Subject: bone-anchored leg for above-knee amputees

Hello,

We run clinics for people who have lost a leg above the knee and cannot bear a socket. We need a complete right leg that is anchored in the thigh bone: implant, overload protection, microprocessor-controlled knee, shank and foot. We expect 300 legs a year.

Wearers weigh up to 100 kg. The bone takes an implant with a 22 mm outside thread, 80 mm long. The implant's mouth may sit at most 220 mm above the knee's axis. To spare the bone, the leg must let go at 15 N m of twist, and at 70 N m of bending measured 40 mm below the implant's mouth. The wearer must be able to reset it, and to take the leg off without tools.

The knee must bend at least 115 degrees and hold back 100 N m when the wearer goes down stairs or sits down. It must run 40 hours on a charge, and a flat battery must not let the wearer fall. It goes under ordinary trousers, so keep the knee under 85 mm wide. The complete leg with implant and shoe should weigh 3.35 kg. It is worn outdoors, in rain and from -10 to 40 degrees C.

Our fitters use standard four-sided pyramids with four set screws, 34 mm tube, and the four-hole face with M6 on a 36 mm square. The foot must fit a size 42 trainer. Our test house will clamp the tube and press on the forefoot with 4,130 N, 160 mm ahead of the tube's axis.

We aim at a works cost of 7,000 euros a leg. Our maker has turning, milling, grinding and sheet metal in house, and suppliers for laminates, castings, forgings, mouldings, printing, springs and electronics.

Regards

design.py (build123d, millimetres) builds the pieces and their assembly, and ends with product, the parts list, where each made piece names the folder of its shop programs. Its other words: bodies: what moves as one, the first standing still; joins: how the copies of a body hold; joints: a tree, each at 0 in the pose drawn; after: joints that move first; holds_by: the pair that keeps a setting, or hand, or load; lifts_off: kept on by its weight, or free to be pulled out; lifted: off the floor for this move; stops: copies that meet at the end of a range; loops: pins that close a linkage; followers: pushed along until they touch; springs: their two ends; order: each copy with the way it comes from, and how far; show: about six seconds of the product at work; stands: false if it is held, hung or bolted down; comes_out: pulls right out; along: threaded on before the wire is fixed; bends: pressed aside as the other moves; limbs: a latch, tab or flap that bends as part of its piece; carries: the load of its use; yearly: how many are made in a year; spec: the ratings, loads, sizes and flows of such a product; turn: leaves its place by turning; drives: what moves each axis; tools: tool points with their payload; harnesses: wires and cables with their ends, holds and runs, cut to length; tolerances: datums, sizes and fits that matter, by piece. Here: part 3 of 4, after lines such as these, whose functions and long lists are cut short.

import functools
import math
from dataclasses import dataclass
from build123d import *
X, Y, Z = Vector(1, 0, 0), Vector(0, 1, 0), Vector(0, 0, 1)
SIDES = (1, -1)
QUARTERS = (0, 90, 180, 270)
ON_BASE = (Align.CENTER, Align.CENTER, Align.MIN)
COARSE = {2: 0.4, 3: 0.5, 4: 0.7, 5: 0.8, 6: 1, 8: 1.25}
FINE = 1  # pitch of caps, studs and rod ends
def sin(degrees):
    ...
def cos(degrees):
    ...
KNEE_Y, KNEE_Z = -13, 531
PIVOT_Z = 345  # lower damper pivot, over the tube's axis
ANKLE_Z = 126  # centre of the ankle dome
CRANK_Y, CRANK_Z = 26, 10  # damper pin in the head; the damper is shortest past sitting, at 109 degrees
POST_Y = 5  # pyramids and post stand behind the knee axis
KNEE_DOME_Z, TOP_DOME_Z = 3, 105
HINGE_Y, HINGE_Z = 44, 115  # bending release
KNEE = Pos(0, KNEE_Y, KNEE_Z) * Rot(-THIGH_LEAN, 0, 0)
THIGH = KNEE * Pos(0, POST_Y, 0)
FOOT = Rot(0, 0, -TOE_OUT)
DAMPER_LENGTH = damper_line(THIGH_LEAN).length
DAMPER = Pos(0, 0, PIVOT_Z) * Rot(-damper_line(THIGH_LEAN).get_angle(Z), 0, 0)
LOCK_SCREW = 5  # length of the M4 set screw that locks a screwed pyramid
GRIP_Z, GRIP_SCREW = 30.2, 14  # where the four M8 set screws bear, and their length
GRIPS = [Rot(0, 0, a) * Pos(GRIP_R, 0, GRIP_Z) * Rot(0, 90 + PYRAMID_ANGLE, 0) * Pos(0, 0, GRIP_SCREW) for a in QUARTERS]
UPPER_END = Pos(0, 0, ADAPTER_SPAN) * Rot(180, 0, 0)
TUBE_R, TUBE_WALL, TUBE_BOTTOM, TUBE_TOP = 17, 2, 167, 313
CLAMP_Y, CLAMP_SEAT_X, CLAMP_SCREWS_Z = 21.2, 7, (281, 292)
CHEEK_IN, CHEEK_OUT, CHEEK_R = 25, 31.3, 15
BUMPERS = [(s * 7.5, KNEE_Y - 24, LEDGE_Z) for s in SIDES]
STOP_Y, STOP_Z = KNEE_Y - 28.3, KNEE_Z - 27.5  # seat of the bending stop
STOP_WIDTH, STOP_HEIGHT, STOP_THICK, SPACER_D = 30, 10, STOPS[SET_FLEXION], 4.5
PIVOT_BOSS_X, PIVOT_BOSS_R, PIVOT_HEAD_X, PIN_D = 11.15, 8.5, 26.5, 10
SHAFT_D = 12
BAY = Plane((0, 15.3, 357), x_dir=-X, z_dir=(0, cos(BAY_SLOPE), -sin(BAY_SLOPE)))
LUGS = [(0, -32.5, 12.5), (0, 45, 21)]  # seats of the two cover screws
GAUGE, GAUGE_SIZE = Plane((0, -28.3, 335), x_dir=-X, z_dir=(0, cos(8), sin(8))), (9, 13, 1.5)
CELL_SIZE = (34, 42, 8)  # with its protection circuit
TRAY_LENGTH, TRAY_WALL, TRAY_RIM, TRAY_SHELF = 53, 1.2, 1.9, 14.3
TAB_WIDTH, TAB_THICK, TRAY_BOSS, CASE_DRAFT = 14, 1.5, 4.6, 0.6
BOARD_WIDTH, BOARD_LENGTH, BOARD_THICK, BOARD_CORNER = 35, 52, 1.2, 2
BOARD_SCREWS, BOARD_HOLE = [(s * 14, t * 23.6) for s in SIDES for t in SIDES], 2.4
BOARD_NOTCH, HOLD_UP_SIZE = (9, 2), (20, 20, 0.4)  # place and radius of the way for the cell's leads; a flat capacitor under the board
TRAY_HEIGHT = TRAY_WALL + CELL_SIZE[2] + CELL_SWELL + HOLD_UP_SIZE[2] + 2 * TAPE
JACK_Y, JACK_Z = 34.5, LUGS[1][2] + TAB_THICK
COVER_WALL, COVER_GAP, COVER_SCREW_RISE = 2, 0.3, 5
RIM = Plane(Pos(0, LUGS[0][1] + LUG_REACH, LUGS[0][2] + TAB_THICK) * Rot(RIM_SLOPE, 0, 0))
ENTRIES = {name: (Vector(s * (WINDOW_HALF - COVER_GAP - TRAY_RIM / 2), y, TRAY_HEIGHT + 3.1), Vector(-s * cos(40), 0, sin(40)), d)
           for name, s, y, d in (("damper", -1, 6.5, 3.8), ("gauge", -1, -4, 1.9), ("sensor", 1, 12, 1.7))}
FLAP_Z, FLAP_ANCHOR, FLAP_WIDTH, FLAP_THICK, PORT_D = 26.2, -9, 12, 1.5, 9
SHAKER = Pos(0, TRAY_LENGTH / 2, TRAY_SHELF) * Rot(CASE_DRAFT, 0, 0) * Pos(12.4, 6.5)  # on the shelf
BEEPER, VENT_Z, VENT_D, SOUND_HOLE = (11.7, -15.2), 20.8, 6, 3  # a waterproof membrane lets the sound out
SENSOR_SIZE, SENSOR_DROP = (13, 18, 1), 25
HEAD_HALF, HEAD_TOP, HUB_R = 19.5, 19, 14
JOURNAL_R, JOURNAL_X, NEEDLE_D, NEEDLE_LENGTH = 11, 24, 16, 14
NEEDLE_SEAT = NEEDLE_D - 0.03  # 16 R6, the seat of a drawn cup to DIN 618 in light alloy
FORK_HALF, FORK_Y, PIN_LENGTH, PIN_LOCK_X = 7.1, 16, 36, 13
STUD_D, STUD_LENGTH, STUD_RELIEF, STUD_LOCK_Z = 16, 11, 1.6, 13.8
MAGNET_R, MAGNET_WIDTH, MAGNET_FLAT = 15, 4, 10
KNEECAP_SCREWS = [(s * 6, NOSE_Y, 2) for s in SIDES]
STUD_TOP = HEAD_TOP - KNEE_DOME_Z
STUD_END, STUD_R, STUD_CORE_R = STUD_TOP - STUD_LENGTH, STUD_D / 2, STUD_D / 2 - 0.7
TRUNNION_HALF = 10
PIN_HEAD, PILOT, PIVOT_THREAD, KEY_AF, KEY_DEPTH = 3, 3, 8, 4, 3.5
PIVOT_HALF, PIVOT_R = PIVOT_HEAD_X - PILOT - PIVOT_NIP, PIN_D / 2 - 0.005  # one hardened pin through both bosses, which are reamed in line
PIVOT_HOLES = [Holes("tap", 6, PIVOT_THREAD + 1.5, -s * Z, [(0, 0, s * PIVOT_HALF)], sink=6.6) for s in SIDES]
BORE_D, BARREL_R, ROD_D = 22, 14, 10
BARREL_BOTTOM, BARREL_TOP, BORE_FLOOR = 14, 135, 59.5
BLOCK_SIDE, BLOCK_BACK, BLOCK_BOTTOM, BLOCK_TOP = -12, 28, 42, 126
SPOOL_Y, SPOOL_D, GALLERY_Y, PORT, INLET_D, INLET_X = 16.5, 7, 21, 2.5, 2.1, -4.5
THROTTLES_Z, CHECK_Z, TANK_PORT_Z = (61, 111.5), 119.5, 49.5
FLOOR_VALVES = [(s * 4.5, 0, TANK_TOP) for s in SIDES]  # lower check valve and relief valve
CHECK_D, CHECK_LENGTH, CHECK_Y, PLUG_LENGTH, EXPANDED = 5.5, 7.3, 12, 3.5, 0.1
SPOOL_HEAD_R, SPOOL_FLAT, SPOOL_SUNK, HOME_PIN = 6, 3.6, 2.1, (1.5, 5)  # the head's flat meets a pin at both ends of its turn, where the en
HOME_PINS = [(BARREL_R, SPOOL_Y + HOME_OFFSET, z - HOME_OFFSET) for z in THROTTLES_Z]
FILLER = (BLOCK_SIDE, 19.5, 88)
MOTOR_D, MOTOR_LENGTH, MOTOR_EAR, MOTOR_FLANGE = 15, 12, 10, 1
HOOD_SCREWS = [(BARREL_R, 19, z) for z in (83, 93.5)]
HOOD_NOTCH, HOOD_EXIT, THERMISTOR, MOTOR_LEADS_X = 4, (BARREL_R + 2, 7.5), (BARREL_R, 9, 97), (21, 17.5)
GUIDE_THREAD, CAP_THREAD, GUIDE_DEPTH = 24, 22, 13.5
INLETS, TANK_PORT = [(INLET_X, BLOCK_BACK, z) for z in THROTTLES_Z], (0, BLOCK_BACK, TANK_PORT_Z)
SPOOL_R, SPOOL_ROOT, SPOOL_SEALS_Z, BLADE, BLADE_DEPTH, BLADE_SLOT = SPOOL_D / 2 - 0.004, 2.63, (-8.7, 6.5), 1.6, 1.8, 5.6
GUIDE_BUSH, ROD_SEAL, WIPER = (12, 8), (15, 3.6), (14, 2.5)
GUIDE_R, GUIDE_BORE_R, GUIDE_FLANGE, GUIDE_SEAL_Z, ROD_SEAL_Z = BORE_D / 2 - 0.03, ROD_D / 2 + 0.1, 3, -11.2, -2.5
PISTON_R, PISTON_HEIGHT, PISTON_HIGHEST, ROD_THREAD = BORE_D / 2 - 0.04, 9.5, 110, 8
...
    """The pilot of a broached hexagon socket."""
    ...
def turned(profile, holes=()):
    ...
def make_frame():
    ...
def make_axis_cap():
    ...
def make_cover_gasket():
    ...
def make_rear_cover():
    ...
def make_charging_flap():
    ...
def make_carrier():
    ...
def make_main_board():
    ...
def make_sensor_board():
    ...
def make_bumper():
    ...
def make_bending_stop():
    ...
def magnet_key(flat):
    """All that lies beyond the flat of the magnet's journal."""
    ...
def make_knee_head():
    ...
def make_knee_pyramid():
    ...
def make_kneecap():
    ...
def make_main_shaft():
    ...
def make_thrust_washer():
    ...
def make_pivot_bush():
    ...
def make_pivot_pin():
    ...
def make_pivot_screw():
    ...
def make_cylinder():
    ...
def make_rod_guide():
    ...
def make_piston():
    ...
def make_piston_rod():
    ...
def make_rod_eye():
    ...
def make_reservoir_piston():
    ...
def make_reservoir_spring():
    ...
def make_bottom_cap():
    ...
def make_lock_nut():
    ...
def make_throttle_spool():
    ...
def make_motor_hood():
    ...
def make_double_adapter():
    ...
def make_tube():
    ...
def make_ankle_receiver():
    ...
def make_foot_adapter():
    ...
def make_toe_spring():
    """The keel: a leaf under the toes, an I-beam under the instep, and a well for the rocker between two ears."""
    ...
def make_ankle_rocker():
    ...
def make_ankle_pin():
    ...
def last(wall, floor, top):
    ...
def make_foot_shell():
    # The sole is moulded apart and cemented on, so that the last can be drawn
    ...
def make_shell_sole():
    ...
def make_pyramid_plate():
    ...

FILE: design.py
def pocket_pair(pocket, underside):
    (x, y), size, depth = pocket
    with BuildPart() as part:
        with BuildSketch(Plane.XY.offset(underside)):
            with Locations(*[(s * x, y) for s in SIDES]):
                RectangleRounded(*size, POCKET_CORNER)
        extrude(amount=depth)
    return part.part


def make_lower_body():
    back, neck = HINGE_Y + KNUCKLE_R, HINGE_Z + KNUCKLE_R
    horn = (HINGE_Y + HORN_R * sin(HORN_ANGLE), HINGE_Z + HORN_R * cos(HORN_ANGLE))
    with BuildPart() as part:
        add(across([(BODY_FRONT, BODY_BOTTOM), (27, BODY_BOTTOM), (27, 103, 3.3), (34, 104), (HINGE_Y, 105.5), (back, HINGE_Z - 3), (back, neck + 1), horn,
                    (horn[0] - 1.5, neck, 3.3), (30, neck, 3.3), (28, BODY_TOP), (BODY_FRONT, BODY_TOP, 2)], SPINE_HALF))
        block((-BODY_HALF, BODY_HALF), (BODY_FRONT, 27), (BODY_BOTTOM, BASE_TOP))
        with BuildSketch(Plane.YZ):
            with Locations((HINGE_Y, HINGE_Z)):
                Circle(KNUCKLE_R)
        extrude(amount=BODY_HALF, both=True)
        add(pocket_pair(BODY_POCKET, BODY_BOTTOM), mode=Mode.SUBTRACT)
        drill(BODY_HOLES)
    return part.part


def make_hinge_shaft():
    return turned(HINGE_SHAFT, HINGE_SHAFT_HOLES)


def make_cam_plunger():
    return turned(CAM_PLUNGER, CAM_PLUNGER_HOLES)


def make_spring_guide():
    with BuildPart() as part:
        revolve(half_section(SPRING_GUIDE), Axis.Z)
        drill(key_hole(GUIDE_LENGTH))
        extrude(hexagon(GUIDE_LENGTH, KEY_AF), -KEY_DEPTH, mode=Mode.SUBTRACT)
    return part.part


def make_hinge_bracket():
    with BuildPart() as bulge:
        with Locations(BULGE):
            Cylinder(BULGE_R, 60, rotation=(0, 0, 180))
        block((CASE_IN, 40), (-21, 21), (104, HOUSING_BOTTOM - RECESS_HEIGHT), Mode.INTERSECT)
    with BuildPart() as part:
        add(across(SIDE_WALL, CASE_HALF))
        with PolarLocations(0, 2):
            add(bulge.part)
        add(across([(-50, 70), (60, 70), (60, BODY_TOP), (CASE_JOINT, BODY_TOP), (CASE_JOINT, 140), (-50, 140)], CASE_IN), mode=Mode.SUBTRACT)
        for s in SIDES:
            with BuildSketch(Plane.YZ.offset(s * CASE_HALF)):
                with Locations((0, HOUSING_BOTTOM)):
                    RectangleRounded(RECESS_LENGTH, 2 * RECESS_HEIGHT, 3.2)
            extrude(amount=-s * RECESS_DEPTH, mode=Mode.SUBTRACT)
        block((-RIB_HALF, RIB_HALF), (RIB_FRONT, RIB_BACK), (RIB_Z, BODY_TOP))
        with Locations((0, 0, HOUSING_BOTTOM)):
            Cylinder(PAD_SEAT_R, 2 * (GLIDE_THICK + END_SHIM[1]), mode=Mode.SUBTRACT)
        drill(BRACKET_HOLES)
    return part.part


def make_front_plate():
    with BuildPart() as part:
        add(across([(CASE_FRONT, HOUSING_BOTTOM), (CASE_FRONT, CHIN_Z), (CHIN_Y, CASE_BOTTOM), (CREST_Y, CASE_BOTTOM), (CREST_Y, RAMP_CREST), (HOLLOW_Y, RAMP_FOOT), (HOLLOW_Y, HOUSING_BOTTOM)], CASE_IN))
        band = [(-CASE_HALF, HOUSING_BOTTOM), (CASE_HALF, HOUSING_BOTTOM), (CASE_HALF, HOUSING_TOP, 2), (-CASE_HALF, HOUSING_TOP, 2)]
        extrude(outline(Plane.XZ.offset(-CASE_FRONT), band), CASE_JOINT - CASE_FRONT, dir=Y)
        for s in SIDES:
            block((s * SIDE_RIB_X, s * CASE_IN), (HOLLOW_Y, CREST_Y), [SIDE_SCREWS[1][1] + t * SIDE_BOSS / 2 for t in SIDES])
            block((s * CAM_HALF, s * SIDE_RIB_X), (CHIN_RELIEF_Y, 0), (CASE_BOTTOM, PLUNGER_Z), Mode.SUBTRACT)
        pocket = [(s * x, z, POCKET_CORNER) for s in SIDES for x, z in FRONT_POCKET[::s]]
        extrude(outline(Plane.XZ.offset(-FRONT_POCKET_Y), pocket), CREST_Y - FRONT_POCKET_Y, dir=Y, mode=Mode.SUBTRACT)
        with BuildLine() as track:
            Line(TRACK_START, TRACK_BEND[0])
            ThreePointArc(*TRACK_BEND)
            Line(TRACK_BEND[-1], TRACK_END)
        start = Plane(TRACK_START, x_dir=X, z_dir=TRACK_START - TRACK_BEND[0])
        with BuildSketch(start):
            Circle(TRACK_R)
        sweep(path=track.line, mode=Mode.SUBTRACT)
        add(start.location * turned([(0, 0), (TRACK_R, 0), (0, TRACK_R, -TRACK_R)]), mode=Mode.SUBTRACT)
        drill(FRONT_HOLES + SIDE_HOLES)
    return part.part


def make_housing():
    with BuildPart() as part:
        with BuildSketch(Plane.XY.offset(HOUSING_BOTTOM)):
            Rectangle(80, RECESS_LENGTH)
            for s in SIDES:
                with Locations((s * (BULGE_R - CASE_HALF - BULGE_HEIGHT), 0)):
                    Circle(BULGE_R, mode=Mode.INTERSECT)
            add(outline(Plane.XY, [(-CASE_HALF, CASE_JOINT), (CASE_HALF, CASE_JOINT), (CASE_HALF, CASE_BACK, 8), (-CASE_HALF, CASE_BACK, 8)]))
        extrude(amount=HOUSING_TOP - HOUSING_BOTTOM)
        chamfer(part.edges().group_by(Axis.Z)[-1], 1)
        add(across([(CASE_BACK - HOUSING_BEVEL, HOUSING_TOP), (CASE_BACK, HOUSING_TOP), (CASE_BACK, HOUSING_TOP - HOUSING_BEVEL)]), mode=Mode.SUBTRACT)
        with Locations((0, 0, HOUSING_BOTTOM)):
            Cylinder(RING_R, RING_HEIGHT, align=ON_BASE, mode=Mode.SUBTRACT)
            Cylinder(RING_IN, RING_HEIGHT + GLIDE_THICK, align=ON_BASE, mode=Mode.SUBTRACT)
            Cylinder(LIP_R, 20, align=ON_BASE, mode=Mode.SUBTRACT)
        add(pocket_pair(HOUSING_POCKET, HOUSING_BOTTOM), mode=Mode.SUBTRACT)
        drill(HOUSING_HOLES)
    return part.part


def make_notched_ring():
    with BuildPart() as part:
        revolve(half_section(NOTCHED_RING), Axis.Z)
        with PolarLocations(NOTCH_AT, 2):
            Cylinder(NOTCH_R, RING_HEIGHT, align=ON_BASE, mode=Mode.SUBTRACT)
        with Locations(*[Rot(0, 0, s * (90 - FLAT_ANGLE)) * Pos(RING_FLAT, 0, FLAT_FOOT) for s in SIDES]):
            Box(5, 30, RING_HEIGHT, align=(Align.MIN, Align.CENTER, Align.MIN), mode=Mode.SUBTRACT)
    return part.part


def make_twist_plunger():
    r = TWIST_SIZE / 2
    centre = NOTCH_AT + NOTCH_R - r
    with BuildPart() as part:
        with BuildSketch(Plane.XY.offset(-r)):
            with BuildLine():
                Polyline((centre, r), (TWIST_HEEL, r), (TWIST_HEEL, -r), (centre, -r))
                ThreePointArc((centre, -r), (centre + r, 0), (centre, r))
            make_face()
        extrude(amount=TWIST_HEIGHT, dir=Z)
        drill(TWIST_HOLES)
    return part.part


def make_twist_pad():
    return turned(TWIST_PAD)


def make_twist_washer():
    return turned(TWIST_WASHER)


def make_clamp_body():
    with BuildPart() as part:
        revolve(half_section(CLAMP_BODY), Axis.Z)
        with BuildSketch(Plane.XY.offset(POST_Z)):
            RectangleRounded(SOCKET_AF, SOCKET_AF, SOCKET_CORNER)
        extrude(amount=SOCKET_TOP - POST_Z, mode=Mode.SUBTRACT)
        chamfer(part.faces().sort_by(Axis.Z)[-1].inner_wires()[0].edges(), SOCKET_LEAD)
        with BuildSketch(Plane.XY.offset(THREAD_TOP)):
            Circle(RING_IN)
            Rectangle(2 * JAW_STOP_X, 2 * JAW_STOP_X, mode=Mode.SUBTRACT)
        extrude(amount=SOCKET_TOP - THREAD_TOP, mode=Mode.SUBTRACT)
        with BuildSketch(Plane.XY.offset(JAW_Z)):
            Rectangle(50, JAW_SLOT)
            Rectangle(JAW_SLOT, 50)
        extrude(amount=JAW_WINDOW, mode=Mode.SUBTRACT)
        with BuildSketch(Plane.XY.offset(HOUSING_BOTTOM)):
            Rectangle(50, TWIST_GAP)
            with Locations(*[(0, s * FLANGE_POCKET[0]) for s in SIDES]):
                SlotOverall(*FLANGE_POCKET[1:])
        extrude(amount=TWIST_SLOT, mode=Mode.SUBTRACT)
        with BuildSketch(Plane.XY.offset(HOUSING_BOTTOM)):
            RectangleRounded(STACK_POCKET, TWIST_GAP, 5)
        extrude(amount=RING_HEIGHT, mode=Mode.SUBTRACT)
        drill(JAW_SPRING_HOLES + NECK_HOLES)
    return part.part


def make_jaw():
    crest = JAW_FACE - JAW_LIP
    side = [(20, -JAW_HEEL), (JAW_HEEL_X, -JAW_HEEL), (JAW_HEEL_X, 0), (JAW_FACE, 0), (JAW_FACE, JAW_LIP_Z), (crest, JAW_LIP_Z + JAW_LIP),
            (crest, JAW_HEIGHT - JAW_LEAD), (crest + JAW_LEAD, JAW_HEIGHT), (20, JAW_HEIGHT)]
    with BuildPart() as part:
        add(turned([(0, -JAW_HEEL), (JAW_R, -JAW_HEEL), (JAW_R, 0), (cone_r(JAW_Z + JAW_HEIGHT), JAW_HEIGHT), (0, JAW_HEIGHT)]), rotation=(0, 0, 180))
        extrude(outline(Plane.XZ, side), JAW_WIDTH / 2, both=True, mode=Mode.INTERSECT)
    return part.part


def make_jaw_spring():
    return make_ring(JAW_SPRING_D - 2 * JAW_SPRING_WIRE, JAW_SPRING_D, JAW_SPRING_FITTED)


def make_collar():
    radius, width, depth, angle = COLLAR_POCKET
    with BuildPart() as part:
        revolve(half_section(COLLAR), Axis.Z)
        with BuildSketch(Plane.XY.offset(COLLAR_BOTTOM)):
            with BuildLine(mode=Mode.PRIVATE):
                arc = CenterArc((0, 0), radius, -90 - angle / 2, angle)
            SlotArc(arc, width)
        extrude(amount=depth, dir=Z, mode=Mode.SUBTRACT)
        drill(COLLAR_HOLES)
    return part.part


def make_post():
    with BuildPart() as part:
        with BuildSketch():
            RectangleRounded(POST_AF, POST_AF, POST_CORNER)
        extrude(amount=POST_SHANK + POST_HEX_LENGTH)
        chamfer(part.edges().group_by(Axis.Z)[0], POST_LEAD)
        revolve(half_section(POST), Axis.Z, mode=Mode.INTERSECT)
        with BuildSketch(Plane.XY.offset(POST_SHANK)):
            Circle(POST_R)
            RegularPolygon(POST_HEX / 2 - 0.03, 6, major_radius=False, mode=Mode.SUBTRACT)
        extrude(amount=POST_HEX_LENGTH, mode=Mode.SUBTRACT)
    return part.part


def make_fixture():
    with BuildPart() as part:
        revolve(half_section(FIXTURE), Axis.Z)
        extrude(hexagon(POST_SEAT, POST_HEX), POST_HEX_LENGTH + 0.5, mode=Mode.SUBTRACT)
        with BuildSketch(Plane.XY.offset(FIXTURE_LENGTH)):
            with PolarLocations(FLUTE_AT, 4, start_angle=45):
                Circle(FLUTE_D / 2)
        extrude(amount=-FLUTE_LENGTH, mode=Mode.SUBTRACT)
        drill(FIXTURE_THREAD + FIXTURE_HOLES)
    return part.part


# ================================================================ bought parts
def shank(d, length):
    return [(0, -length), (0.4 * d, -length), (d / 2, 0.1 * d - length)]


def socket_screw(profile, key, depth):
    with BuildPart() as part:
        revolve(half_section(profile), Axis.Z)
        extrude(hexagon(profile[-1][1], key), -depth, mode=Mode.SUBTRACT)
    return part.part


@functools.cache
def make_countersunk_screw(d, length):
    return socket_screw([*shank(d, length), (d / 2, -0.62 * d), (1.12 * d, 0), (0, 0)], {3: 2, 4: 2.5, 6: 4}[d], 0.44 * d)


@functools.cache
def make_button_screw(d, length):
    head, key = {3: (5.7, 2), 5: (9.5, 3), 6: (10.5, 4), 8: (14, 5)}[d]
    return socket_screw([*shank(d, length), (d / 2, 0), (head / 2, 0), (head / 2, 0.08 * d), (0.62 * key, 0.55 * d, -0.6 * head), (0, 0.55 * d)], key, 0.35 * d)


@functools.cache
def make_cap_screw(d, length):
    head, key = {2: (3.8, 1.5), 5: (8.5, 4), 6: (10, 5)}[d]
    return socket_screw([*shank(d, length), (d / 2, 0), (head / 2, 0), (head / 2, 0.9 * d), (head / 2 - 0.1 * d, d), (0, d)], key, 0.55 * d)


@functools.cache
def make_set_screw(d, length):
    return socket_screw([*shank(d, length), (d / 2, 0), (0, 0)], d / 2, 0.39 * length)


@functools.cache
def make_tapping_screw():
    return socket_screw([(0, -6.5), (0.2, -6.5), (1.1, -4.7), (1.1, 0), (2.1, 0), (2.1, 1), (1.4, 1.8), (0, 1.8)], 1.5, 1)


@functools.cache
def make_ring(bore, outside, height):
    with BuildPart() as part:
        with BuildSketch():
            Circle(outside / 2)
            Circle(bore / 2, mode=Mode.SUBTRACT)
        extrude(amount=height)
    return part.part


@functools.cache
def make_dowel(d, length):
    with BuildPart() as part:
        Cylinder(d / 2, length, align=ON_BASE)
        chamfer(part.edges().filter_by(GeomType.CIRCLE), min(0.4, d / 10))
    return part.part


@functools.cache
def make_o_ring(bore, cord):
    """With the bore that it has when it is stretched into its place."""
    with BuildPart() as part:
        Torus((bore + cord) / 2, cord / 2)
    return part.part


def make_disc_springs(bore, outside, thick, count, length):
    """A stack of disc springs that face each other in turn, at its fitted length."""
    step = length / count
    outer, inner = [(outside / 2, 0)], [(outside / 2 - 0.4, 0)]
    for k in range(0, count, 2):
        z = k * step
        outer += [(outside / 2, z + thick), (bore / 2 + 0.4, z + step), (outside / 2, z + 2 * step - thick)]
        inner += [(bore / 2, z + step - thick), (bore / 2, z + step + thick), (outside / 2 - 0.4, z + 2 * step)]
    return turned([*outer, (outside / 2, length), *inner[::-1]])


def make_ankle_bush():
    outside, length, flange = FLEX_BUSH
    return turned([(FLEX_D / 2 + 0.02, -length + 1), (outside / 2 - 0.3, -length + 1), (outside / 2 + 0.02, 1.6 - length), (outside / 2 + 0.02, 0), (flange / 2, 0), (flange / 2, 1), (FLEX_D / 2 + 0.02, 1)])


def make_buffer(buffer):
    """At its fitted length."""
    with BuildPart() as part:
        Cylinder(BUFFER_D / 2, buffer.length, align=ON_BASE)
        chamfer(part.edges().filter_by(GeomType.CIRCLE), 0.8)
        Hole(BUFFER_BORE / 2)
    return part.part


def make_ring_magnet():
    with BuildPart() as bore:
        Cylinder(JOURNAL_R, 2 * JOURNAL_X, rotation=(0, 90, 0))
        add(magnet_key(MAGNET_FLAT), mode=Mode.SUBTRACT)
    with BuildPart() as part:
        with BuildSketch(Plane.YZ.offset(-HEAD_HALF)):
            Circle(MAGNET_R)
        extrude(amount=-MAGNET_WIDTH)
        add(bore.part, mode=Mode.SUBTRACT)
    return part.part


def make_rod_seal():
    """A U-cup whose lips face the oil."""
    inner, outer, height = ROD_D / 2, ROD_SEAL[0] / 2, ROD_SEAL[1]
    return turned([(inner, height), (inner, 1.6), (inner - 0.35, 0.4), (inner, 0), (inner + 0.6, 0), ((inner + outer) / 2, 1.6), (outer - 0.6, 0), (outer, 0),
                   (outer + 0.2, 0.4), (outer, 1.6), (outer, height)])


def make_wiper():
    inner, outer, height = ROD_D / 2, WIPER[0] / 2 + 0.2, WIPER[1]
    return turned([(inner + 0.9, 0), (outer, 0), (outer, height), (inner - 0.25, height), (inner - 0.25, height - 0.4), (inner + 0.9, height - 1.4)])


def make_ball_plunger():
    """About the centre of its ball."""
    nose, bore = -0.45, DETENT_BALL / 2 + 0.03
    return socket_screw([(0, 2.1), (bore, 2.1), (bore, nose), (DETENT_D / 2 - 0.3, nose), (DETENT_D / 2, nose + 0.3), (DETENT_D / 2, nose + DETENT_LENGTH), (0, nose + DETENT_LENGTH)], 2, 2)


def make_plunger_ball():
    with BuildPart() as part:
        Sphere(DETENT_BALL / 2)
    return part.part


def make_check_valve():
    """With its ball on the seat and its locking end expanded."""
    r = CHECK_D / 2
    return turned([(1, 0), (r - 0.3, 0), (r, 0.8), (r, CHECK_LENGTH - 3), (r + EXPANDED / 2, CHECK_LENGTH - 2.5), (r + EXPANDED / 2, CHECK_LENGTH),
                   (1.5, CHECK_LENGTH), (1, CHECK_LENGTH - 1), (1, 5), (0, 5.4, -1.5), (0, 2.4), (1, 2.8, -1.5)])


def make_valve_motor():
    with BuildPart() as part:
        with BuildSketch():
            SlotCenterToCenter(2 * MOTOR_EAR, 5)
            with GridLocations(2 * MOTOR_EAR, 0, 2, 1):
                Circle(1.1, mode=Mode.SUBTRACT)
        extrude(amount=MOTOR_FLANGE)
        Cylinder(MOTOR_D / 2, MOTOR_LENGTH, align=ON_BASE)
        Cylinder(2.03, 4, align=ON_BASE, mode=Mode.SUBTRACT)
    return part.part


def make_motor_shaft():
    with BuildPart() as part:
        with Locations((0, 0, 0.2 - BLADE_DEPTH)):
            Cylinder(2, BLADE_DEPTH + 3.75, align=ON_BASE)
        for s in SIDES:
            block((s * BLADE / 2, s * 3), (-3, 3), (-3, 0), Mode.SUBTRACT)
    return part.part


def make_foil(size):
    with BuildPart() as part:
        Box(*size, align=ON_BASE)
    return part.part


def make_sound_vent():
    with BuildPart() as part:
        Cylinder(VENT_D / 2, 0.3, align=ON_BASE)
    return part.part


def make_cell():
    with BuildPart() as part:
        Box(*CELL_SIZE, align=ON_BASE)
        fillet(part.edges().filter_by(Axis.X), 2)
    return part.part


def make_charging_socket():
    return turned([(0, -8), (3, -8), (3, 0), (4, 0), (4, 0.8), (1.9, 0.8), (1.9, -6), (0.65, -6), (0.65, 0), (0, 0)])


def make_socket_nut():
    with BuildPart() as part:
        extrude(hexagon(0, 8), 2)
        Hole(3)
    return part.part


def make_sock():
    with BuildPart() as room:
        add(lofted(SOCK_ROWS, 1))
        block((-70, 70), (-70, 70), (SOCK_TOP - 1, 150), Mode.SUBTRACT)
    with BuildPart() as part:
        add(lofted(SOCK_ROWS))
        add(room.part, mode=Mode.SUBTRACT)
        Cylinder(BRIM_R + 0.3, 300, mode=Mode.SUBTRACT)
    return part.part


def on_instep(x, z):
    """A plane that lies on the front of the shoe."""
    def point(x, z):
        low, high = next(pair for pair in zip(SHOE_ROWS, SHOE_ROWS[1:]) if pair[1][0] >= z)
        _, half, front, _, widest, n, _ = (a + (b - a) * (z - low[0]) / (high[0] - low[0]) for a, b in zip(low, high))
        return Vector(x, widest + (front - widest) * (1 - abs(x / half) ** n) ** (1 / n), z)
    sideways, upward = point(x + 1, z) - point(x - 1, z), point(x, z + 4) - point(x, z - 4)
    return Plane(point(x, z), x_dir=sideways, z_dir=sideways.cross(upward))


LOOPS = [on_instep(s * LOOP_X, z).location for z in LACES_Z[:3] for s in SIDES]


def make_lace_loop():
    with BuildPart() as part:
        Box(*LOOP_SIZE, align=ON_BASE)
        fillet(part.edges().filter_by(Axis.Y).group_by(Axis.Z)[-1], 2)
    return part.part


def panel(rows, proud, region):
    """What lies in the region of a body that stands a little proud of the rows."""
    with BuildPart() as part:
        add(lofted(rows, -proud))
        add(region, mode=Mode.INTERSECT)
    return part.part


def toe_tip_region():
    with BuildPart() as part:
        with BuildSketch(Plane.XZ.offset(204)):
            with Locations((0, TOE_TIP[2])):
                RectangleRounded(*TOE_TIP[:2], 5)
        extrude(amount=20)
    return part.part


def piping(half, radius):
    """A round cord through the points and their mirror images."""
    points = [Vector(-x, y, z) for x, y, z in half[:0:-1]] + [Vector(p) for p in half]
    with BuildPart() as part:
        with BuildLine():
            path = Spline(*points)
        with BuildSketch(Plane(path @ 0, z_dir=path % 0)):
            Circle(radius)
        sweep(path=path)
    return part.part

def make_shoe_upper():
    binding = [(SHOE_TONGUE[0] * sin(a), SHOE_TONGUE[2] + SHOE_TONGUE[1] * cos(a)) for a in range(0, 61, 15)]
    with BuildPart() as eyestay:
        extrude(outline(Plane.XZ, EYESTAY), 200, dir=-Y)
    with BuildPart() as part:
        add(lofted(SHOE_ROWS))
        add(panel(SHOE_ROWS, 1.2, across(MUDGUARD_LINE)))
        add(panel(SHOE_ROWS, 1, across(COUNTER_LINE)))
        add(panel(SHOE_ROWS, 2, eyestay.part))
        for z in LACES_Z:
            with BuildSketch(Plane(on_instep(0, z).location * Rot(90, 0, 0))):
                with BuildLine():
                    ThreePointArc((-17, 0.5), (0, 4), (17, 0.5))
                    Polyline((17, 0.5), (17, -4), (-17, -4), (-17, 0.5))
                make_face()
            extrude(amount=3, both=True)
        with Locations(*[on_instep(s * EYELET[0], EYELET[1]) for s in SIDES]):
            Cylinder(EYELET[2], 5)
            Cylinder(EYELET[3], 7, mode=Mode.SUBTRACT)
        add(across(COLLAR_LINE), mode=Mode.SUBTRACT)
        with BuildSketch(Plane.XZ):
            with Locations((0, SHOE_TONGUE[2])):
                Rectangle(90, 50, align=(Align.CENTER, Align.MIN))
                Ellipse(*SHOE_TONGUE[:2], mode=Mode.SUBTRACT)
        extrude(amount=80, mode=Mode.SUBTRACT)
        for line in (THROAT_PIPING, binding):
            add(piping([on_instep(x, z).offset(1).origin for x, z in line], 1.8))
        add(across([(-225, -5), (95, -5), *SOLE_SIDE[7:]]), mode=Mode.SUBTRACT)
        add(last(-0.3, INSOLE, 144.5), mode=Mode.SUBTRACT)
        add(piping(HEEL_ROLL, 4))
        add(toe_tip_region(), mode=Mode.SUBTRACT)
        with Locations(*LOOPS):
            Box(*LOOP_SIZE, align=ON_BASE, mode=Mode.SUBTRACT)
    return part.part


def make_shoe_sole():
    with BuildPart() as part:
        add(panel(SOLE_ROWS, 0, across(SOLE_SIDE)))
        add(panel(SOLE_ROWS, 1.2, across(CLIP_SIDE)))
        add(last(-0.3, INSOLE, 144.5), mode=Mode.SUBTRACT)
        add(across(CUSHION_SIDE), mode=Mode.SUBTRACT)
        add(toe_tip_region(), mode=Mode.SUBTRACT)
    return part.part


def make_heel_cushion():
    return panel(SOLE_ROWS, 2, across(CUSHION_SIDE))


def make_toe_tip():
    return panel(SHOE_ROWS, 3, toe_tip_region())


# ================================================================ assembly
def facing(point, way):
    """Puts a piece's origin at the point, with its z along the way."""
    return Plane(point, z_dir=way).location


def at(place, x=0, y=0, z=0):
    return [round(v, 4) for v in (place * Pos(x, y, z)).position]


def way(place, x=0, y=0, z=0):
    return [round(v, 6) for v in ((place * Pos(x, y, z)).position - place.position).normalized()]


def copies(name, first, final):
    return [f"{name}-{k}" for k in range(first, final + 1)]


ANKLE = FOOT * Pos(0, 0, ANKLE_Z)
FLEX = FOOT * Pos(0, 0, FLEX_Z)
KNEE_DOME = THIGH * Pos(0, 0, KNEE_DOME_Z)
TOP_DOME = KNEE_DOME * UPPER_END
DOMES = {"ankle": ANKLE, "knee pyramid": KNEE_DOME, "upper pyramid": TOP_DOME}
GRIP_PLACES = [place * grip for place in DOMES.values() for grip in GRIPS]
TRAY = BAY.location
BOARD = TRAY * Pos(0, 0, TRAY_HEIGHT)
SENSOR = Plane((-CHEEK_IN, KNEE_Y, KNEE_Z - SENSOR_DROP), x_dir=Y, z_dir=X).location
EYE = DAMPER * Pos(0, 0, DAMPER_LENGTH)
GUIDE = DAMPER * Pos(0, 0, BARREL_TOP)
THROTTLES = [DAMPER * Pos(0, SPOOL_Y, z) * Rot(0, 90, 0) for z in THROTTLES_Z]
CAM = THIGH * Pos(0, STACK_Y, PLUNGER_Z) * Rot(-90, 0, 0)
TWIST = THIGH * Pos(0, 0, TWIST_Z)
JAWS = [THIGH * Rot(0, 0, a) for a in QUARTERS]
DETENT = THIGH * facing((0, DETENT_R, DETENT_Z), Y)
WASHER_THICK = 1.2

if __name__ == "__main__":
    jaw, twist_plunger, bush, pivot_screw, spool = make_jaw(), make_twist_plunger(), make_pivot_bush(), make_pivot_screw(), make_throttle_spool()
    axis_cap, bumper, thrust_washer, lace_loop = make_axis_cap(), make_bumper(), make_thrust_washer(), make_lace_loop()
    motor, motor_shaft, check_valve, ankle_bush = make_valve_motor(), make_motor_shaft(), make_check_valve(), make_ankle_bush()
    assembly = Compound(children=[
        FOOT * make_toe_spring(),  # Toe spring-1
        FLEX * make_ankle_rocker(),  # Ankle rocker-1
        *[FLEX * facing((s * ROCKER_HALF, 0, 0), s * X) * ankle_bush for s in SIDES],  # Ankle bush
        FLEX * facing((0, PADDLE_HALF, -BUFFER_ARM), Y) * make_buffer(TOE_BUFFER),  # Toe buffer-1
        FLEX * facing((0, -PADDLE_HALF, -BUFFER_ARM), -Y) * make_buffer(HEEL_BUFFER),  # Heel buffer-1
        FLEX * facing((0, 0, 0), X) * make_ankle_pin(),  # Ankle pin-1
        *[FLEX * facing((s * (KEEL_EAR_X + WASHER_THICK), 0, 0), s * X) * make_button_screw(5, 10) for s in SIDES],  # Ankle bolt
        ANKLE * make_foot_adapter(),  # Foot adapter-1
        ANKLE * facing((0, ADAPTER_THREAD / 2 + LOCK_SCREW, ADAPTER_LOCK_Z), Y) * make_set_screw(4, LOCK_SCREW),  # Pyramid lock screw-1
        FOOT * make_foot_shell(),  # Foot shell-1
        FOOT * make_shell_sole(),  # Shell sole-1
        FOOT * make_sock(),  # Sock-1
        FOOT * make_shoe_upper(),  # Shoe upper-1
        FOOT * make_shoe_sole(),  # Shoe sole-1
        FOOT * make_heel_cushion(),  # Heel cushion-1
        FOOT * make_toe_tip(),  # Toe tip-1
        *[FOOT * place * lace_loop for place in LOOPS],  # Lace loop
        ANKLE * make_ankle_receiver(),  # Ankle receiver-1
        *[place * make_set_screw(8, GRIP_SCREW) for place in GRIP_PLACES],  # Alignment screw
        Pos(0, 0, TUBE_BOTTOM) * make_tube(),  # Tube-1
        Location() * make_frame(),  # Frame-1
        *[facing((CLAMP_SEAT_X, CLAMP_Y, z), X) * make_cap_screw(5, 16) for z in CLAMP_SCREWS_Z],  # Clamp screw
        *[Pos(*point) * bumper for point in BUMPERS],  # Bumper
        Pos(0, STOP_Y, STOP_Z) * Rot(-90, 0, 0) * make_bending_stop(),  # Bending stop-1
        facing((0, STOP_Y, STOP_Z), Y) * make_ring(3.2, SPACER_D, STOP_THICK),  # Stop spacer-1
        facing((0, STOP_Y + STOP_THICK, STOP_Z), Y) * make_button_screw(3, STOP_THICK + 3),  # Stop screw-1
        SENSOR * make_sensor_board(),  # Sensor board-1
        GAUGE.location * make_foil(GAUGE_SIZE),  # Strain gauge-1
        facing((0, KNEE_Y, KNEE_Z), X) * make_main_shaft(),  # Main shaft-1
        *[facing((s * JOURNAL_X, KNEE_Y, KNEE_Z), s * X) * thrust_washer for s in SIDES],  # Thrust washer
        *[facing((s * CHEEK_OUT, KNEE_Y, KNEE_Z), s * X) * make_ring(5.3, 15, WASHER_THICK) for s in SIDES],  # Shaft washer
        *[FLEX * facing((s * KEEL_EAR_X, 0, 0), s * X) * make_ring(5.3, 15, WASHER_THICK) for s in SIDES],  # Shaft washer
        *[facing((s * (CHEEK_OUT + WASHER_THICK), KNEE_Y, KNEE_Z), s * X) * make_button_screw(5, 10) for s in SIDES],  # Shaft screw
        *[Plane((s * CHEEK_OUT, KNEE_Y, KNEE_Z), x_dir=Y, z_dir=s * X).location * axis_cap for s in SIDES],  # Axis cap
        facing((0, 0, PIVOT_Z), X) * make_pivot_pin(),  # Pivot pin-1
        *[facing((s * PIVOT_HEAD_X, 0, PIVOT_Z), s * X) * pivot_screw for s in SIDES],  # Pivot screw
        TRAY * make_carrier(),  # Carrier-1
        TRAY * Pos(0, 0, TRAY_WALL) * make_cell(),  # Cell-1
        BOARD * make_main_board(),  # Main board-1
        BOARD * Pos(0, 0, -HOLD_UP_SIZE[2]) * make_foil(HOLD_UP_SIZE),  # Hold-up capacitor-1
        *[BOARD * Pos(x, y, BOARD_THICK) * make_tapping_screw() for x, y in BOARD_SCREWS],  # Board screw
        TRAY * Pos(0, JACK_Y, JACK_Z) * make_charging_socket(),  # Charging socket-1
        TRAY * Pos(0, JACK_Y, JACK_Z - TAB_THICK - 2) * make_socket_nut(),  # Socket nut-1
        TRAY * SHAKER * make_dowel(8, 2.7),  # Vibration motor-1
        TRAY * RIM.location * make_cover_gasket(),  # Cover gasket-1
        TRAY * make_rear_cover(),  # Rear cover-1
        TRAY * Pos(*BEEPER, VENT_Z) * make_sound_vent(),  # Sound vent-1
        *[TRAY * Pos(x, y, z + COVER_SCREW_RISE) * make_countersunk_screw(3, 10) for x, y, z in LUGS],  # Cover screw
        TRAY * Pos(0, JACK_Y, FLAP_Z) * make_charging_flap(),  # Charging flap-1
        DAMPER * make_cylinder(),  # Cylinder-1
        DAMPER * make_bottom_cap(),  # Bottom cap-1
        DAMPER * Pos(0, 0, BARREL_BOTTOM - NUT_THICK) * make_lock_nut(),  # Lock nut-1
        *[DAMPER * facing((s * TRUNNION_HALF, 0, 0), s * X) * bush for s in SIDES],  # Pivot bush
        *[EYE * facing((s * EYE_HALF, 0, 0), s * X) * bush for s in SIDES],  # Pivot bush
        DAMPER * Pos(0, 0, SPRING_SEAT) * make_reservoir_spring(),  # Reservoir spring-1
        DAMPER * Pos(0, 0, FLOAT_Z) * make_reservoir_piston(),  # Reservoir piston-1
        DAMPER * Pos(0, 0, FLOAT_Z - 3) * make_o_ring(17.3, 1.5),  # Reservoir seal-1
        GUIDE * make_rod_guide(),  # Rod guide-1
        GUIDE * Pos(0, 0, GUIDE_SEAL_Z) * make_o_ring(19.3, 1.5),  # Guide seal-1
        GUIDE * Pos(0, 0, -GUIDE_DEPTH) * make_ring(ROD_D + 0.01, GUIDE_BUSH[0] + 0.04, GUIDE_BUSH[1]),  # Guide bush-1
        GUIDE * Pos(0, 0, ROD_SEAL_Z - ROD_SEAL[1] / 2 + 0.2) * make_rod_seal(),  # Rod seal-1
        GUIDE * Pos(0, 0, GUIDE_FLANGE - WIPER[1]) * make_wiper(),  # Wiper-1
        DAMPER * Pos(0, 0, ROD_Z) * make_piston_rod(),  # Piston rod-1
        DAMPER * Pos(0, 0, ROD_Z) * make_piston(),  # Piston-1
        DAMPER * Pos(0, 0, ROD_Z - PISTON_HEIGHT / 2) * make_o_ring(14.15, 2.5),  # Seal energiser-1
        DAMPER * Pos(0, 0, ROD_Z - (PISTON_HEIGHT + GLIDE_RING[1]) / 2) * make_ring(BORE_D - 2 * GLIDE_RING[0], BORE_D + 0.04, GLIDE_RING[1]),  # Piston seal-1
        EYE * make_rod_eye(),  # Rod eye-1
        DAMPER * facing((0, CHECK_Y, CHECK_Z), Y) * check_valve,  # Check valve-1
        DAMPER * facing(Vector(FLOOR_VALVES[0]) + Z * CHECK_LENGTH, -Z) * check_valve,  # Check valve-2
        DAMPER * facing(Vector(FLOOR_VALVES[1]) + Z * CHECK_LENGTH, -Z) * make_check_valve(),  # Relief valve-1
        DAMPER * facing((0, BLOCK_BACK, CHECK_Z), -Y) * make_dowel(CHECK_D + EXPANDED, PLUG_LENGTH),  # Valve plug-1
        *[DAMPER * facing(point, -Y) * make_dowel(4 + EXPANDED, PLUG_LENGTH) for point in (*INLETS, TANK_PORT)],  # Port plug
        DAMPER * Pos(0, GALLERY_Y, BLOCK_BOTTOM) * make_dowel(4 + EXPANDED, PLUG_LENGTH),  # Port plug-4
        DAMPER * facing((0, GALLERY_Y, BLOCK_TOP), -Z) * make_dowel(4 + EXPANDED, PLUG_LENGTH),  # Port plug-5
        DAMPER * facing(FILLER, -X) * make_ring(5.1, 9, 1),  # Fill washer-1
        DAMPER * facing(FILLER, -X) * Pos(0, 0, 1) * make_button_screw(5, 8),  # Fill screw-1
        *[DAMPER * facing(point, -X) * make_dowel(*HOME_PIN) for point in HOME_PINS],  # Home pin
        *[place * spool for place in THROTTLES],  # Throttle spool
        *[place * Pos(0, 0, z) * make_o_ring(5.13, 1) for place in THROTTLES for z in SPOOL_SEALS_Z[::-1]],  # Spool seal
        *[place * Pos(0, 0, BARREL_R) * motor for place in THROTTLES],  # Valve motor
        *[place * Pos(0, 0, BARREL_R) * motor_shaft for place in THROTTLES],  # Motor shaft
        *[place * Pos(s * MOTOR_EAR, 0, BARREL_R + MOTOR_FLANGE) * make_cap_screw(2, 5) for place in THROTTLES for s in SIDES],  # Motor screw
        DAMPER * facing(THERMISTOR, X) * make_dowel(4, 2.5),  # Oil thermistor-1
        DAMPER * make_motor_hood(),  # Motor hood-1
        *[DAMPER * facing((x + 2, y, z), X) * make_cap_screw(2, 6) for x, y, z in HOOD_SCREWS],  # Hood screw
        KNEE * make_knee_head(),  # Knee head-1
        *[KNEE * facing((s * (JOURNAL_X - 0.5), 0, 0), -s * X) * make_ring(SHAFT_D + 0.02, NEEDLE_D, NEEDLE_LENGTH) for s in SIDES],  # Needle bearing
        KNEE * make_ring_magnet(),  # Ring magnet-1
        KNEE * facing((-PIN_LENGTH / 2, CRANK_Y, CRANK_Z), X) * make_dowel(PIN_D, PIN_LENGTH),  # Damper pin-1
        KNEE * facing((PIN_LOCK_X, CRANK_Y + PIN_D / 2 + 8, CRANK_Z), Y) * make_set_screw(4, 8),  # Pin lock screw-1
        KNEE_DOME * make_knee_pyramid(),  # Knee pyramid-1
        KNEE * facing((STUD_D / 2 + LOCK_SCREW, POST_Y, STUD_LOCK_Z), X) * make_set_screw(4, LOCK_SCREW),  # Pyramid lock screw-2
        KNEE * make_kneecap(),  # Kneecap-1
        *[KNEE * facing((x, y - 3, z), -Y) * make_countersunk_screw(3, 8) for x, y, z in KNEECAP_SCREWS],  # Kneecap screw
        KNEE_DOME * make_double_adapter(),  # Double adapter-1
        TOP_DOME * make_pyramid_plate(),  # Pyramid plate-1
        *[TOP_DOME * Pos(x, y, PLATE_FACE) * make_countersunk_screw(6, 14) for x, y in FOUR_HOLE],  # Plate screw
        THIGH * make_lower_body(),  # Lower body-1
        THIGH * facing((0, HINGE_Y, HINGE_Z), X) * make_hinge_shaft(),  # Hinge shaft-1
        THIGH * facing((0, NOSE_CENTRE, PLUNGER_Z), -Y) * make_cam_plunger(),  # Cam plunger-1
        CAM * make_spring_guide(),  # Spring guide-1
        CAM * make_disc_springs(8.2, 16, 0.9, 30, CAM_STACK),  # Cam springs-1
        CAM * Pos(0, 0, CAM_STACK) * make_ring(8.1, 16, CAM_SHIMS),  # Cam shims-1
        THIGH * facing((0, BODY_FRONT, PLUNGER_Z), Y) * make_ring(2 * PLUNGER_R, CAM_BUSH_D + 0.04, CAM_BUSH_LENGTH),  # Cam bush-1
        THIGH * make_hinge_bracket(),  # Hinge bracket-1
        THIGH * make_housing(),  # Housing-1
        *[THIGH * facing((x, y, BODY_TOP + 0.12), -Z) * make_countersunk_screw(4, 12) for x, y in BRACKET_SCREWS],  # Bracket screw
        THIGH * make_front_plate(),  # Front plate-1
        *[THIGH * facing((s * FRONT_SCREW_X, CASE_FRONT, SCREW_ROW_Z), -Y) * make_countersunk_screw(4, 14) for s in SIDES],  # Front screw
        *[THIGH * facing((s * CASE_HALF, *p), s * X) * make_countersunk_screw(3, 8) for p in SIDE_SCREWS for s in SIDES],  # Side screw
        *[THIGH * facing((0, s * (ADJUSTER_TIP + 15.98), SCREW_ROW_Z), s * Y) * make_button_screw(6, 16) for s in SIDES],  # Adjusting screw
        THIGH * Pos(0, 0, HOUSING_BOTTOM) * make_notched_ring(),  # Notched ring-1
        THIGH * make_clamp_body(),  # Clamp body-1
        *[TWIST * Rot(0, 0, a) * twist_plunger for a in (0, 180)],  # Twist plunger
        TWIST * facing((-TWIST_STACK / 2, 0, 0), X) * make_disc_springs(6.2, 12.5, 0.7, 22, TWIST_STACK),  # Twist springs-1
        *[TWIST * facing((s * TWIST_STACK / 2, 0, 0), s * X) * make_ring(6.1, 12.5, TWIST_SHIMS) for s in SIDES],  # Twist shims
        TWIST * facing((-SPRING_PEG[1] / 2, 0, 0), X) * make_dowel(*SPRING_PEG),  # Spring peg-1
        THIGH * Pos(0, 0, HOUSING_BOTTOM - GLIDE_THICK) * make_twist_pad(),  # Twist pad-1
        THIGH * facing((0, 0, HOUSING_BOTTOM - GLIDE_THICK), -Z) * make_ring(END_SHIM[0], 2 * RING_IN, END_SHIM[1]),  # End shim-1
        THIGH * Pos(0, 0, RING_TOP) * make_twist_washer(),  # Twist washer-1
        *[place * Pos(0, 0, JAW_Z) * jaw for place in JAWS],  # Jaw
        *[place * facing((JAW_HEEL_X, 0, JAW_SPRING_Z), -X) * make_jaw_spring() for place in JAWS],  # Jaw spring
        THIGH * make_collar(),  # Collar-1
        DETENT * make_ball_plunger(),  # Ball plunger-1
        DETENT * make_plunger_ball(),  # Plunger ball-1
        THIGH * Pos(0, 0, POST_Z) * make_post(),  # Post-1
        THIGH * facing((0, 0, POST_Z), -Z) * make_cap_screw(6, POST_SCREW),  # Post screw-1
        THIGH * Pos(0, 0, FIXTURE_Z) * make_fixture(),  # Fixture-1
    ])


# ================================================================ product
def made(name, material, finish, **more):
    return {name: {"folder": name.lower().replace(" ", "_"), "material": material, "finish": finish, **more}}


def bought(name, what, finish, material, grams, **more):
    return {name: {"bought": what, "finish": finish, "material": material, "grams": grams, **more}}


def thread(male, d, pitch, start, end, y=0):
    return {"male": male, "d": d, "pitch": pitch, "from": [0, y, start], "to": [0, y, end]}


def put(names, direction=None, travel=40, **more):
    step = {"put": [names] if isinstance(names, str) else names, **more}
    return {**step, "from": list(direction), "travel": travel} if direction is not None else step


def both_sides(name, first=1, place=Location()):
    return [put(f"{name}-{first + k}", way(place, x=s), 30) for k, s in enumerate(SIDES)]


def socket(reference, **more):
    return {"board": "Main board-1", "ref": reference, **more}


def wires(plug, unit, nets, amps, first=1, size="AWG32"):
    """One wire a net, from the plug's pins in turn; amps is the most that any of them carries."""
    signals = iter(("white", "yellow", "blue", "green"))
    colours = {"GND": "black", "+3V3": "red", "+5V": "red", "VBAT": "red"}
    return [[net, f"{plug}.{first + k}", f"{unit}.{k + 1}", f"{size} PTFE {colours.get(net) or next(signals)}", amps] for k, net in enumerate(nets) if net]


def motor_leads(name):
    """The gear motor's six leads in their order: encoder B and A, its supply, and the winding."""
    return [f"{name}_B", f"{name}_A", "GND", "+3V3", f"{name}_M1", f"{name}_M2"]


def entry(name):
    point, along, _ = ENTRIES[name]
    return {"by": "glue", "on": "Carrier-1", "at": at(TRAY, *point), "along": way(TRAY, *along), "after": "@electronics"}


def taped(point, along):
    return {"by": "tape", "on": "Frame-1", "at": point, "along": list(along)}


def align(joint):
    return [put(f"Alignment screw-{k + 1}", way(GRIP_PLACES[k], z=1), 14) for k in range(4 * joint, 4 * joint + 4)]


ALLOY, STAINLESS = "aluminium 7075-T6", "stainless steel 420"
# The two upper pyramids, double adapter and fixture are of Ti6Al4V. The post is of the softer grade, so that it gives way first.
TITANIUM, SOFT_TITANIUM = "titanium grade 5", "titanium grade 2"
TRAINER, GEARMOTOR = "trainer, size 42, right", "flat DC gear motor 15 x 12, 3 V 0.3 W, 112:1, with encoder"
GAUGE_LEADS = ["+3V3", "GAUGE_P", "GAUGE_N", "GND"]
CELL_LEADS = [None, "CELL_T", "GND", None, "VBAT"]  # the only five-way plug, so that the cell fits no other socket
BALL_PLUNGER = "stainless spring ball plunger M4 x 12, 8 to 14 N"
BLACK, DARK = "#17171b anodised", "#34343a plastic"
UP_THIGH, DOWN_THIGH, THIGH_BACK, THIGH_FRONT = way(THIGH, z=1), way(THIGH, z=-1), way(THIGH, y=1), way(THIGH, y=-1)
UP_DAMPER, DOWN_DAMPER, DAMPER_BACK, OUT_OF_BAY = way(DAMPER, z=1), way(DAMPER, z=-1), way(DAMPER, y=1), way(TRAY, z=1)
RECEIVER_BODIES = ("shank", "adapter", "adapter")
BACKED_OFF, TAKEN_OUT, COLLAR_OPEN = 1620, 3780, 360 * COLLAR_TURNS
SHOE = ["Shoe upper-1", "Shoe sole-1", "Heel cushion-1", "Toe tip-1", *copies("Lace loop", 1, 6)]

product = {
    "name": "Bone-anchored leg with microprocessor knee",
    "yearly": 300,
    "pieces": {
        **made("Toe spring", ALLOY, "black paint"),
        **made("Ankle rocker", ALLOY, "aluminium", threads=[thread(True, ADAPTER_THREAD, ADAPTER_PITCH, ROCKER_SEAT + ADAPTER_RELIEF, ROCKER_TOP)]),
        **made("Foot adapter", STAINLESS, "stainless steel", threads=[thread(False, ADAPTER_THREAD, ADAPTER_PITCH, ADAPTER_SEAT, ADAPTER_ROOF - ADAPTER_RELIEF)]),
        **made("Foot shell", "foam", "#c9a284 foam"),
        **made("Ankle receiver", STAINLESS, "stainless steel"),
        **made("Tube", ALLOY, "aluminium"),
        **made("Frame", "aluminium A356", "#5f5d63 paint"),
        **made("Pivot screw", STAINLESS, "stainless steel", threads=[thread(True, 6, 1, -PILOT - 1.5, -PILOT - PIVOT_THREAD)]),
        **made("Bumper", "TPU", "black rubber"),
        **made("Bending stop", "TPU", "black rubber"),
        **made("Sensor board", "FR4", "green plastic"),
        **made("Main shaft", "case-hardening steel 16MnCr5", "steel"),
        **made("Thrust washer", "PTFE", "white plastic"),
        **made("Axis cap", "TPE", DARK),
        **made("Pivot pin", "case-hardening steel 16MnCr5", "steel", threads=[thread(False, 6, 1, s * PIVOT_HALF, s * (PIVOT_HALF - PIVOT_HOLES[0].depth)) for s in SIDES]),
        **made("Carrier", "ASA", "black plastic"),
        **made("Main board", "FR4", "green plastic"),
        **made("Rear cover", "ASA", DARK),
        **made("Charging flap", "rubber NBR", "black rubber"),
        **made("Cylinder", ALLOY, "aluminium", threads=[thread(False, GUIDE_THREAD, FINE, BARREL_TOP, BARREL_TOP - 7), thread(False, CAP_THREAD, FINE, BARREL_BOTTOM, BARREL_BOTTOM + 9)]),
        **made("Bottom cap", ALLOY, "aluminium", threads=[thread(True, CAP_THREAD, FINE, BARREL_BOTTOM - NUT_THICK - 0.7, CAP_TOP)]),
        **made("Pivot bush", "phosphor bronze", "bronze"),
        **made("Reservoir spring", "spring steel", "steel"),
        **made("Reservoir piston", "acetal (POM)", "white plastic"),
        **made("Rod guide", ALLOY, "aluminium", threads=[thread(True, GUIDE_THREAD, FINE, -1.5, -6.8)]),
        **made("Piston rod", STAINLESS, "chrome", threads=[thread(True, ROD_THREAD, FINE, -1.5, -ROD_END), thread(True, ROD_THREAD, FINE, ROD_LENGTH + 1.5, ROD_LENGTH + ROD_END)]),

        **made("Piston", "phosphor bronze", "bronze", threads=[thread(False, ROD_THREAD, FINE, 0, -PISTON_HEIGHT)]),
        **made("Rod eye", ALLOY, "aluminium", threads=[thread(False, ROD_THREAD, FINE, -EYE_DROP, EYE_THREAD - EYE_DROP)]),
        **made("Throttle spool", STAINLESS, "stainless steel"),
        **made("Motor hood", "ASA", "black plastic"),
        **made("Knee head", ALLOY, "aluminium", threads=[thread(False, STUD_D, FINE, HEAD_TOP, HEAD_TOP - STUD_LENGTH - 1.5, POST_Y)]),
        **made("Knee pyramid", TITANIUM, "titanium", threads=[thread(True, STUD_D, FINE, STUD_END, STUD_TOP - STUD_RELIEF)]),
        **made("Kneecap", "ASA", "#55555c plastic"),
        **made("Double adapter", TITANIUM, "polished titanium"),
        **made("Pyramid plate", TITANIUM, "titanium"),
        **made("Lower body", ALLOY, "aluminium"),
        **made("Hinge shaft", STAINLESS, "stainless steel"),
        **made("Cam plunger", STAINLESS, "stainless steel", threads=[thread(False, 6, 1, -PLUNGER_TAIL, 9.5 - PLUNGER_TAIL)]),
        **made("Spring guide", STAINLESS, "stainless steel", threads=[thread(True, 6, 1, -1.5, -8)]),
        **made("Hinge bracket", ALLOY, "#8e929b anodised"),
        **made("Housing", ALLOY, BLACK),
        **made("Front plate", "alloy steel 42CrMo4", "blackened steel"),
        **made("Notched ring", STAINLESS, "stainless steel"),
        **made("Clamp body", STAINLESS, "stainless steel", threads=[thread(True, COLLAR_THREAD, COLLAR_PITCH, THREAD_BOTTOM, THREAD_TOP)]),
        **made("Twist plunger", STAINLESS, "stainless steel"),
        **made("Jaw", STAINLESS, "stainless steel"),
        **made("Collar", ALLOY, BLACK, threads=[thread(False, COLLAR_THREAD, COLLAR_PITCH, COLLAR_BOTTOM, COLLAR_THREAD_TOP)]),
        **made("Post", SOFT_TITANIUM, "polished titanium"),
        **made("Fixture", TITANIUM, "titanium", threads=[thread(True, FIXTURE_D, FIXTURE_PITCH, *BONE_THREAD), thread(False, 6, 1, HEX_FLOOR, HEX_FLOOR + FIXTURE_THREAD[0].depth)]),
        **made("Lock nut", "stainless steel 303", "stainless steel", threads=[thread(False, CAP_THREAD, FINE, 0, NUT_THICK)]),
        **made("Cover gasket", "foam", "black foam"),
        **made("Shell sole", "foam", "#c9a284 foam"),
        **made("Jaw spring", "stainless steel 304", "stainless steel"),
        **made("Twist pad", "phosphor bronze", "bronze"),
        **made("Twist washer", "phosphor bronze", "bronze"),
        **made("Ankle pin", STAINLESS, "stainless steel", threads=[thread(False, 5, COARSE[5], s * FLEX_HALF, s * (FLEX_HALF - ANKLE_PIN_HOLES[0].depth)) for s in SIDES]),
        **{name: {"bought": size, "finish": "stainless steel"} for name, size in {
            "Ankle bolt": "ISO7380 M5x10", "Alignment screw": f"ISO4026 M8x{GRIP_SCREW}", "Clamp screw": "ISO4762 M5x16",
            "Stop screw": f"ISO7380 M3x{STOP_THICK + 3}", "Shaft screw": "ISO7380 M5x10", "Board screw": "TAPPING 2.2x6.5", "Cover screw": "ISO10642 M3x10",
            "Fill screw": "ISO7380 M5x8", "Motor screw": "ISO4762 M2x5", "Hood screw": "ISO4762 M2x6", "Home pin": "ISO2338 1.5x5",
            "Pin lock screw": "ISO4026 M4x8", "Pyramid lock screw": f"ISO4026 M4x{LOCK_SCREW}", "Kneecap screw": "ISO10642 M3x8", "Plate screw": "ISO10642 M6x14",
            "Bracket screw": "ISO10642 M4x12", "Front screw": "ISO10642 M4x14", "Side screw": "ISO10642 M3x8", "Adjusting screw": "ISO7380 M6x16",
            "Spring peg": "ISO2338 6x30"}.items()},
        "Post screw": {"bought": f"ISO4762 M6x{POST_SCREW}", "finish": "titanium", "material": "titanium"},
        **{name: {"bought": f"ORING {size}"} for name, size in {
            "Reservoir seal": "17x1.5", "Guide seal": "19x1.5", "Seal energiser": "14x2.5", "Spool seal": "5x1"}.items()},
        **bought("Shaft washer", "wide washer DIN 9021, 5.3 x 15 x 1.2", "stainless steel", "stainless steel 304", 1.5),
        **bought("Ankle bush", "flanged PTFE-lined plain bush ISO 3547, 12 x 14 x 12", "bronze", "bronze", 5),
        **bought("Toe buffer", "polyurethane spring 25 x 10.5 x 25, 95 Shore A", "#b02630 rubber", "TPU", 12),
        **bought("Heel buffer", "polyurethane spring 25 x 10.5 x 32, 70 Shore A", "white rubber", "TPU", 15),
        **bought("Damper pin", "hardened dowel pin DIN 6325, 10 x 36", "steel", "bearing steel 100Cr6", 22),
        **bought("Stop spacer", f"spacer sleeve 3.2 x 4.5 x {STOP_THICK}", "stainless steel", "stainless steel 304", 0.2),
        **bought("Fill washer", "sealing washer 5 x 9 x 1", "aluminium", "aluminium", 0.1),
        **bought("Needle bearing", "sealed needle bearing HK1214-2RS, 12 x 16 x 14", "steel", "bearing steel 100Cr6", 8),
        **bought("Ring magnet", "bonded ring magnet 22 x 30 x 4 with D bore, magnetised across, square to its flat", "dark grey paint", "neodymium", 8),
        **bought("Check valve", "ball check valve insert 5.5 x 7.3 with expanding locking end, 280 bar", "stainless steel", "stainless steel 304", 1),
        **bought("Relief valve", "relief valve insert 5.5 x 7.3 with expanding locking end, opens at 220 bar", "stainless steel", "stainless steel 304", 1),
        **bought("Guide bush", "PTFE-lined plain bush ISO 3547, 10 x 12 x 8", "bronze", "bronze", 2.1),
        **bought("Piston seal", "bronze-filled PTFE glide ring for a groove 22 x 14.5 x 3.2, double-acting, 400 bar", "#7a5a3a plastic", "PTFE", 0.9, flexible=True),
        **bought("Rod seal", "polyurethane U-cup rod seal 10 x 15 x 3.6, 400 bar", "blue plastic", "TPU", 0.4),
        **bought("Wiper", "polyurethane rod wiper 10 x 14 x 2.5", "blue plastic", "TPU", 0.2),
        **bought("Valve plug", "expander sealing plug 5.5, 350 bar", "stainless steel", "stainless steel 304", 0.6),
        **bought("Port plug", "expander sealing plug 4, 350 bar", "stainless steel", "stainless steel 304", 0.3),
        **bought("Cam springs", "stack of 30 stainless disc springs DIN 2093 A16, free length 37.5", "stainless steel", "stainless spring steel 301", 32),
        **bought("Twist springs", "stack of 22 stainless disc springs DIN 2093 A12.5, free length 22", "stainless steel", "stainless spring steel 301", 11),
        **bought("Cam shims", "shim washers 8 x 16, chosen from 0 to 4.5 thick in all", "stainless steel", "stainless spring steel 301", 3.2),
        **bought("Twist shims", "shim washers 6 x 12.5, chosen from 0 to 2 thick in all", "stainless steel", "stainless spring steel 301", 0.7),
        **bought("End shim", "shim ring DIN 988, 30 x 42, chosen from 0.1 to 0.5 thick", "stainless steel", "stainless spring steel 301", 1.6),
        **bought("Cam bush", "PTFE-lined plain bush ISO 3547, 18 x 20 x 25", "bronze", "bronze", 11),
        **bought("Ball plunger", BALL_PLUNGER, "stainless steel", "stainless steel 303", 0.7, threads=[thread(True, DETENT_D, COARSE[DETENT_D], 0, DETENT_LENGTH - 0.5)]),
        **bought("Plunger ball", BALL_PLUNGER, "stainless steel", "stainless steel 420", 0.06),
        **bought("Valve motor", GEARMOTOR, "black plastic", "steel", 6.5),
        **bought("Motor shaft", GEARMOTOR, "steel", "steel", 0.5),
        **bought("Cell", "lithium-ion cell 803440, 3.7 V 1200 mAh, with protection circuit and thermistor", "#2f5fa8 plastic", "lithium-ion", 23),
        **bought("Charging socket", "sealed DC panel jack 3.5 x 1.3, 12 V 1 A", "nickel", "brass", 1.5, threads=[thread(True, 6, 0.5, 0, -5)]),
        **bought("Socket nut", "panel nut M6 x 0.5", "nickel", "brass", 0.5, threads=[thread(False, 6, 0.5, 0, 2)]),
        **bought("Vibration motor", "coin vibration motor 8 x 2.7, 3 V 0.2 W", "steel", "steel", 0.8),
        **bought("Strain gauge", "sealed foil strain gauge, full bridge 3k, with leads", "#b8742c plastic", "epoxy", 0.2),
        **bought("Hold-up capacitor", "flat supercapacitor 20 x 20 x 0.4, 35 mF 4.5 V", "aluminium", "aluminium", 0.3),
        **bought("Sound vent", "self-adhesive waterproof acoustic vent, 6 mm", "black fabric", "fabric", 0.01),
        **bought("Oil thermistor", "NTC thermistor 10k, with leads", "black plastic", "epoxy", 0.1),
        **bought("Sock", "foot sock, size 26", "black fabric", "fabric", 8),
        **bought("Shoe upper", TRAINER, "#17171d fabric", "fabric", 120, prop=True),
        **bought("Shoe sole", TRAINER, "#15151a foam", "foam", 150, prop=True),
        **bought("Heel cushion", TRAINER, "#d8323a plastic", "TPU", 45, prop=True),
        **bought("Toe tip", TRAINER, "#b02630 plastic", "rubber", 3, prop=True),
        **bought("Lace loop", TRAINER, "#e0343c plastic", "fabric", 0.3, prop=True),
    },
    "tolerances": {"Cylinder": {"features": [{"at": [INLET_X, SPOOL_Y, z], "d": SPOOL_D, "size": "H5", "ra": 0.2} for z in THROTTLES_Z]},
                   "Throttle spool": {"features": [{"at": [0, 0, INLET_X], "d": 2 * SPOOL_R, "size": "h5", "ra": 0.2}]},
                   "Knee head": {"features": [{"at": [s * HEAD_HALF, 0, 0], "d": NEEDLE_SEAT, "size": [0, 0.01]} for s in SIDES]}},
    "bodies": {
        "shank": ["Ankle receiver-1", "Tube-1", "Frame-1", "Bending stop-1", "Stop spacer-1", "Stop screw-1", "Sensor board-1", "Main shaft-1", "Pivot pin-1", "Carrier-1", "Cell-1",
                  "Main board-1", *copies("Board screw", 1, 4), "Charging socket-1", "Socket nut-1", "Vibration motor-1", "Rear cover-1", "Charging flap-1",
                  "Cover gasket-1", "Sound vent-1", "Strain gauge-1", "Hold-up capacitor-1",
                  *[c for name in ("Clamp screw", "Bumper", "Thrust washer", "Shaft washer", "Shaft screw", "Axis cap", "Pivot screw", "Cover screw") for c in copies(name, 1, 2)]],
        "rocker": ["Ankle rocker-1", "Foot adapter-1", "Pyramid lock screw-1", *copies("Ankle bush", 1, 2), "Toe buffer-1", "Heel buffer-1"],
        "foot": ["Toe spring-1", "Ankle pin-1", *copies("Shaft washer", 3, 4), *copies("Ankle bolt", 1, 2), "Foot shell-1", "Shell sole-1", "Sock-1", *SHOE],
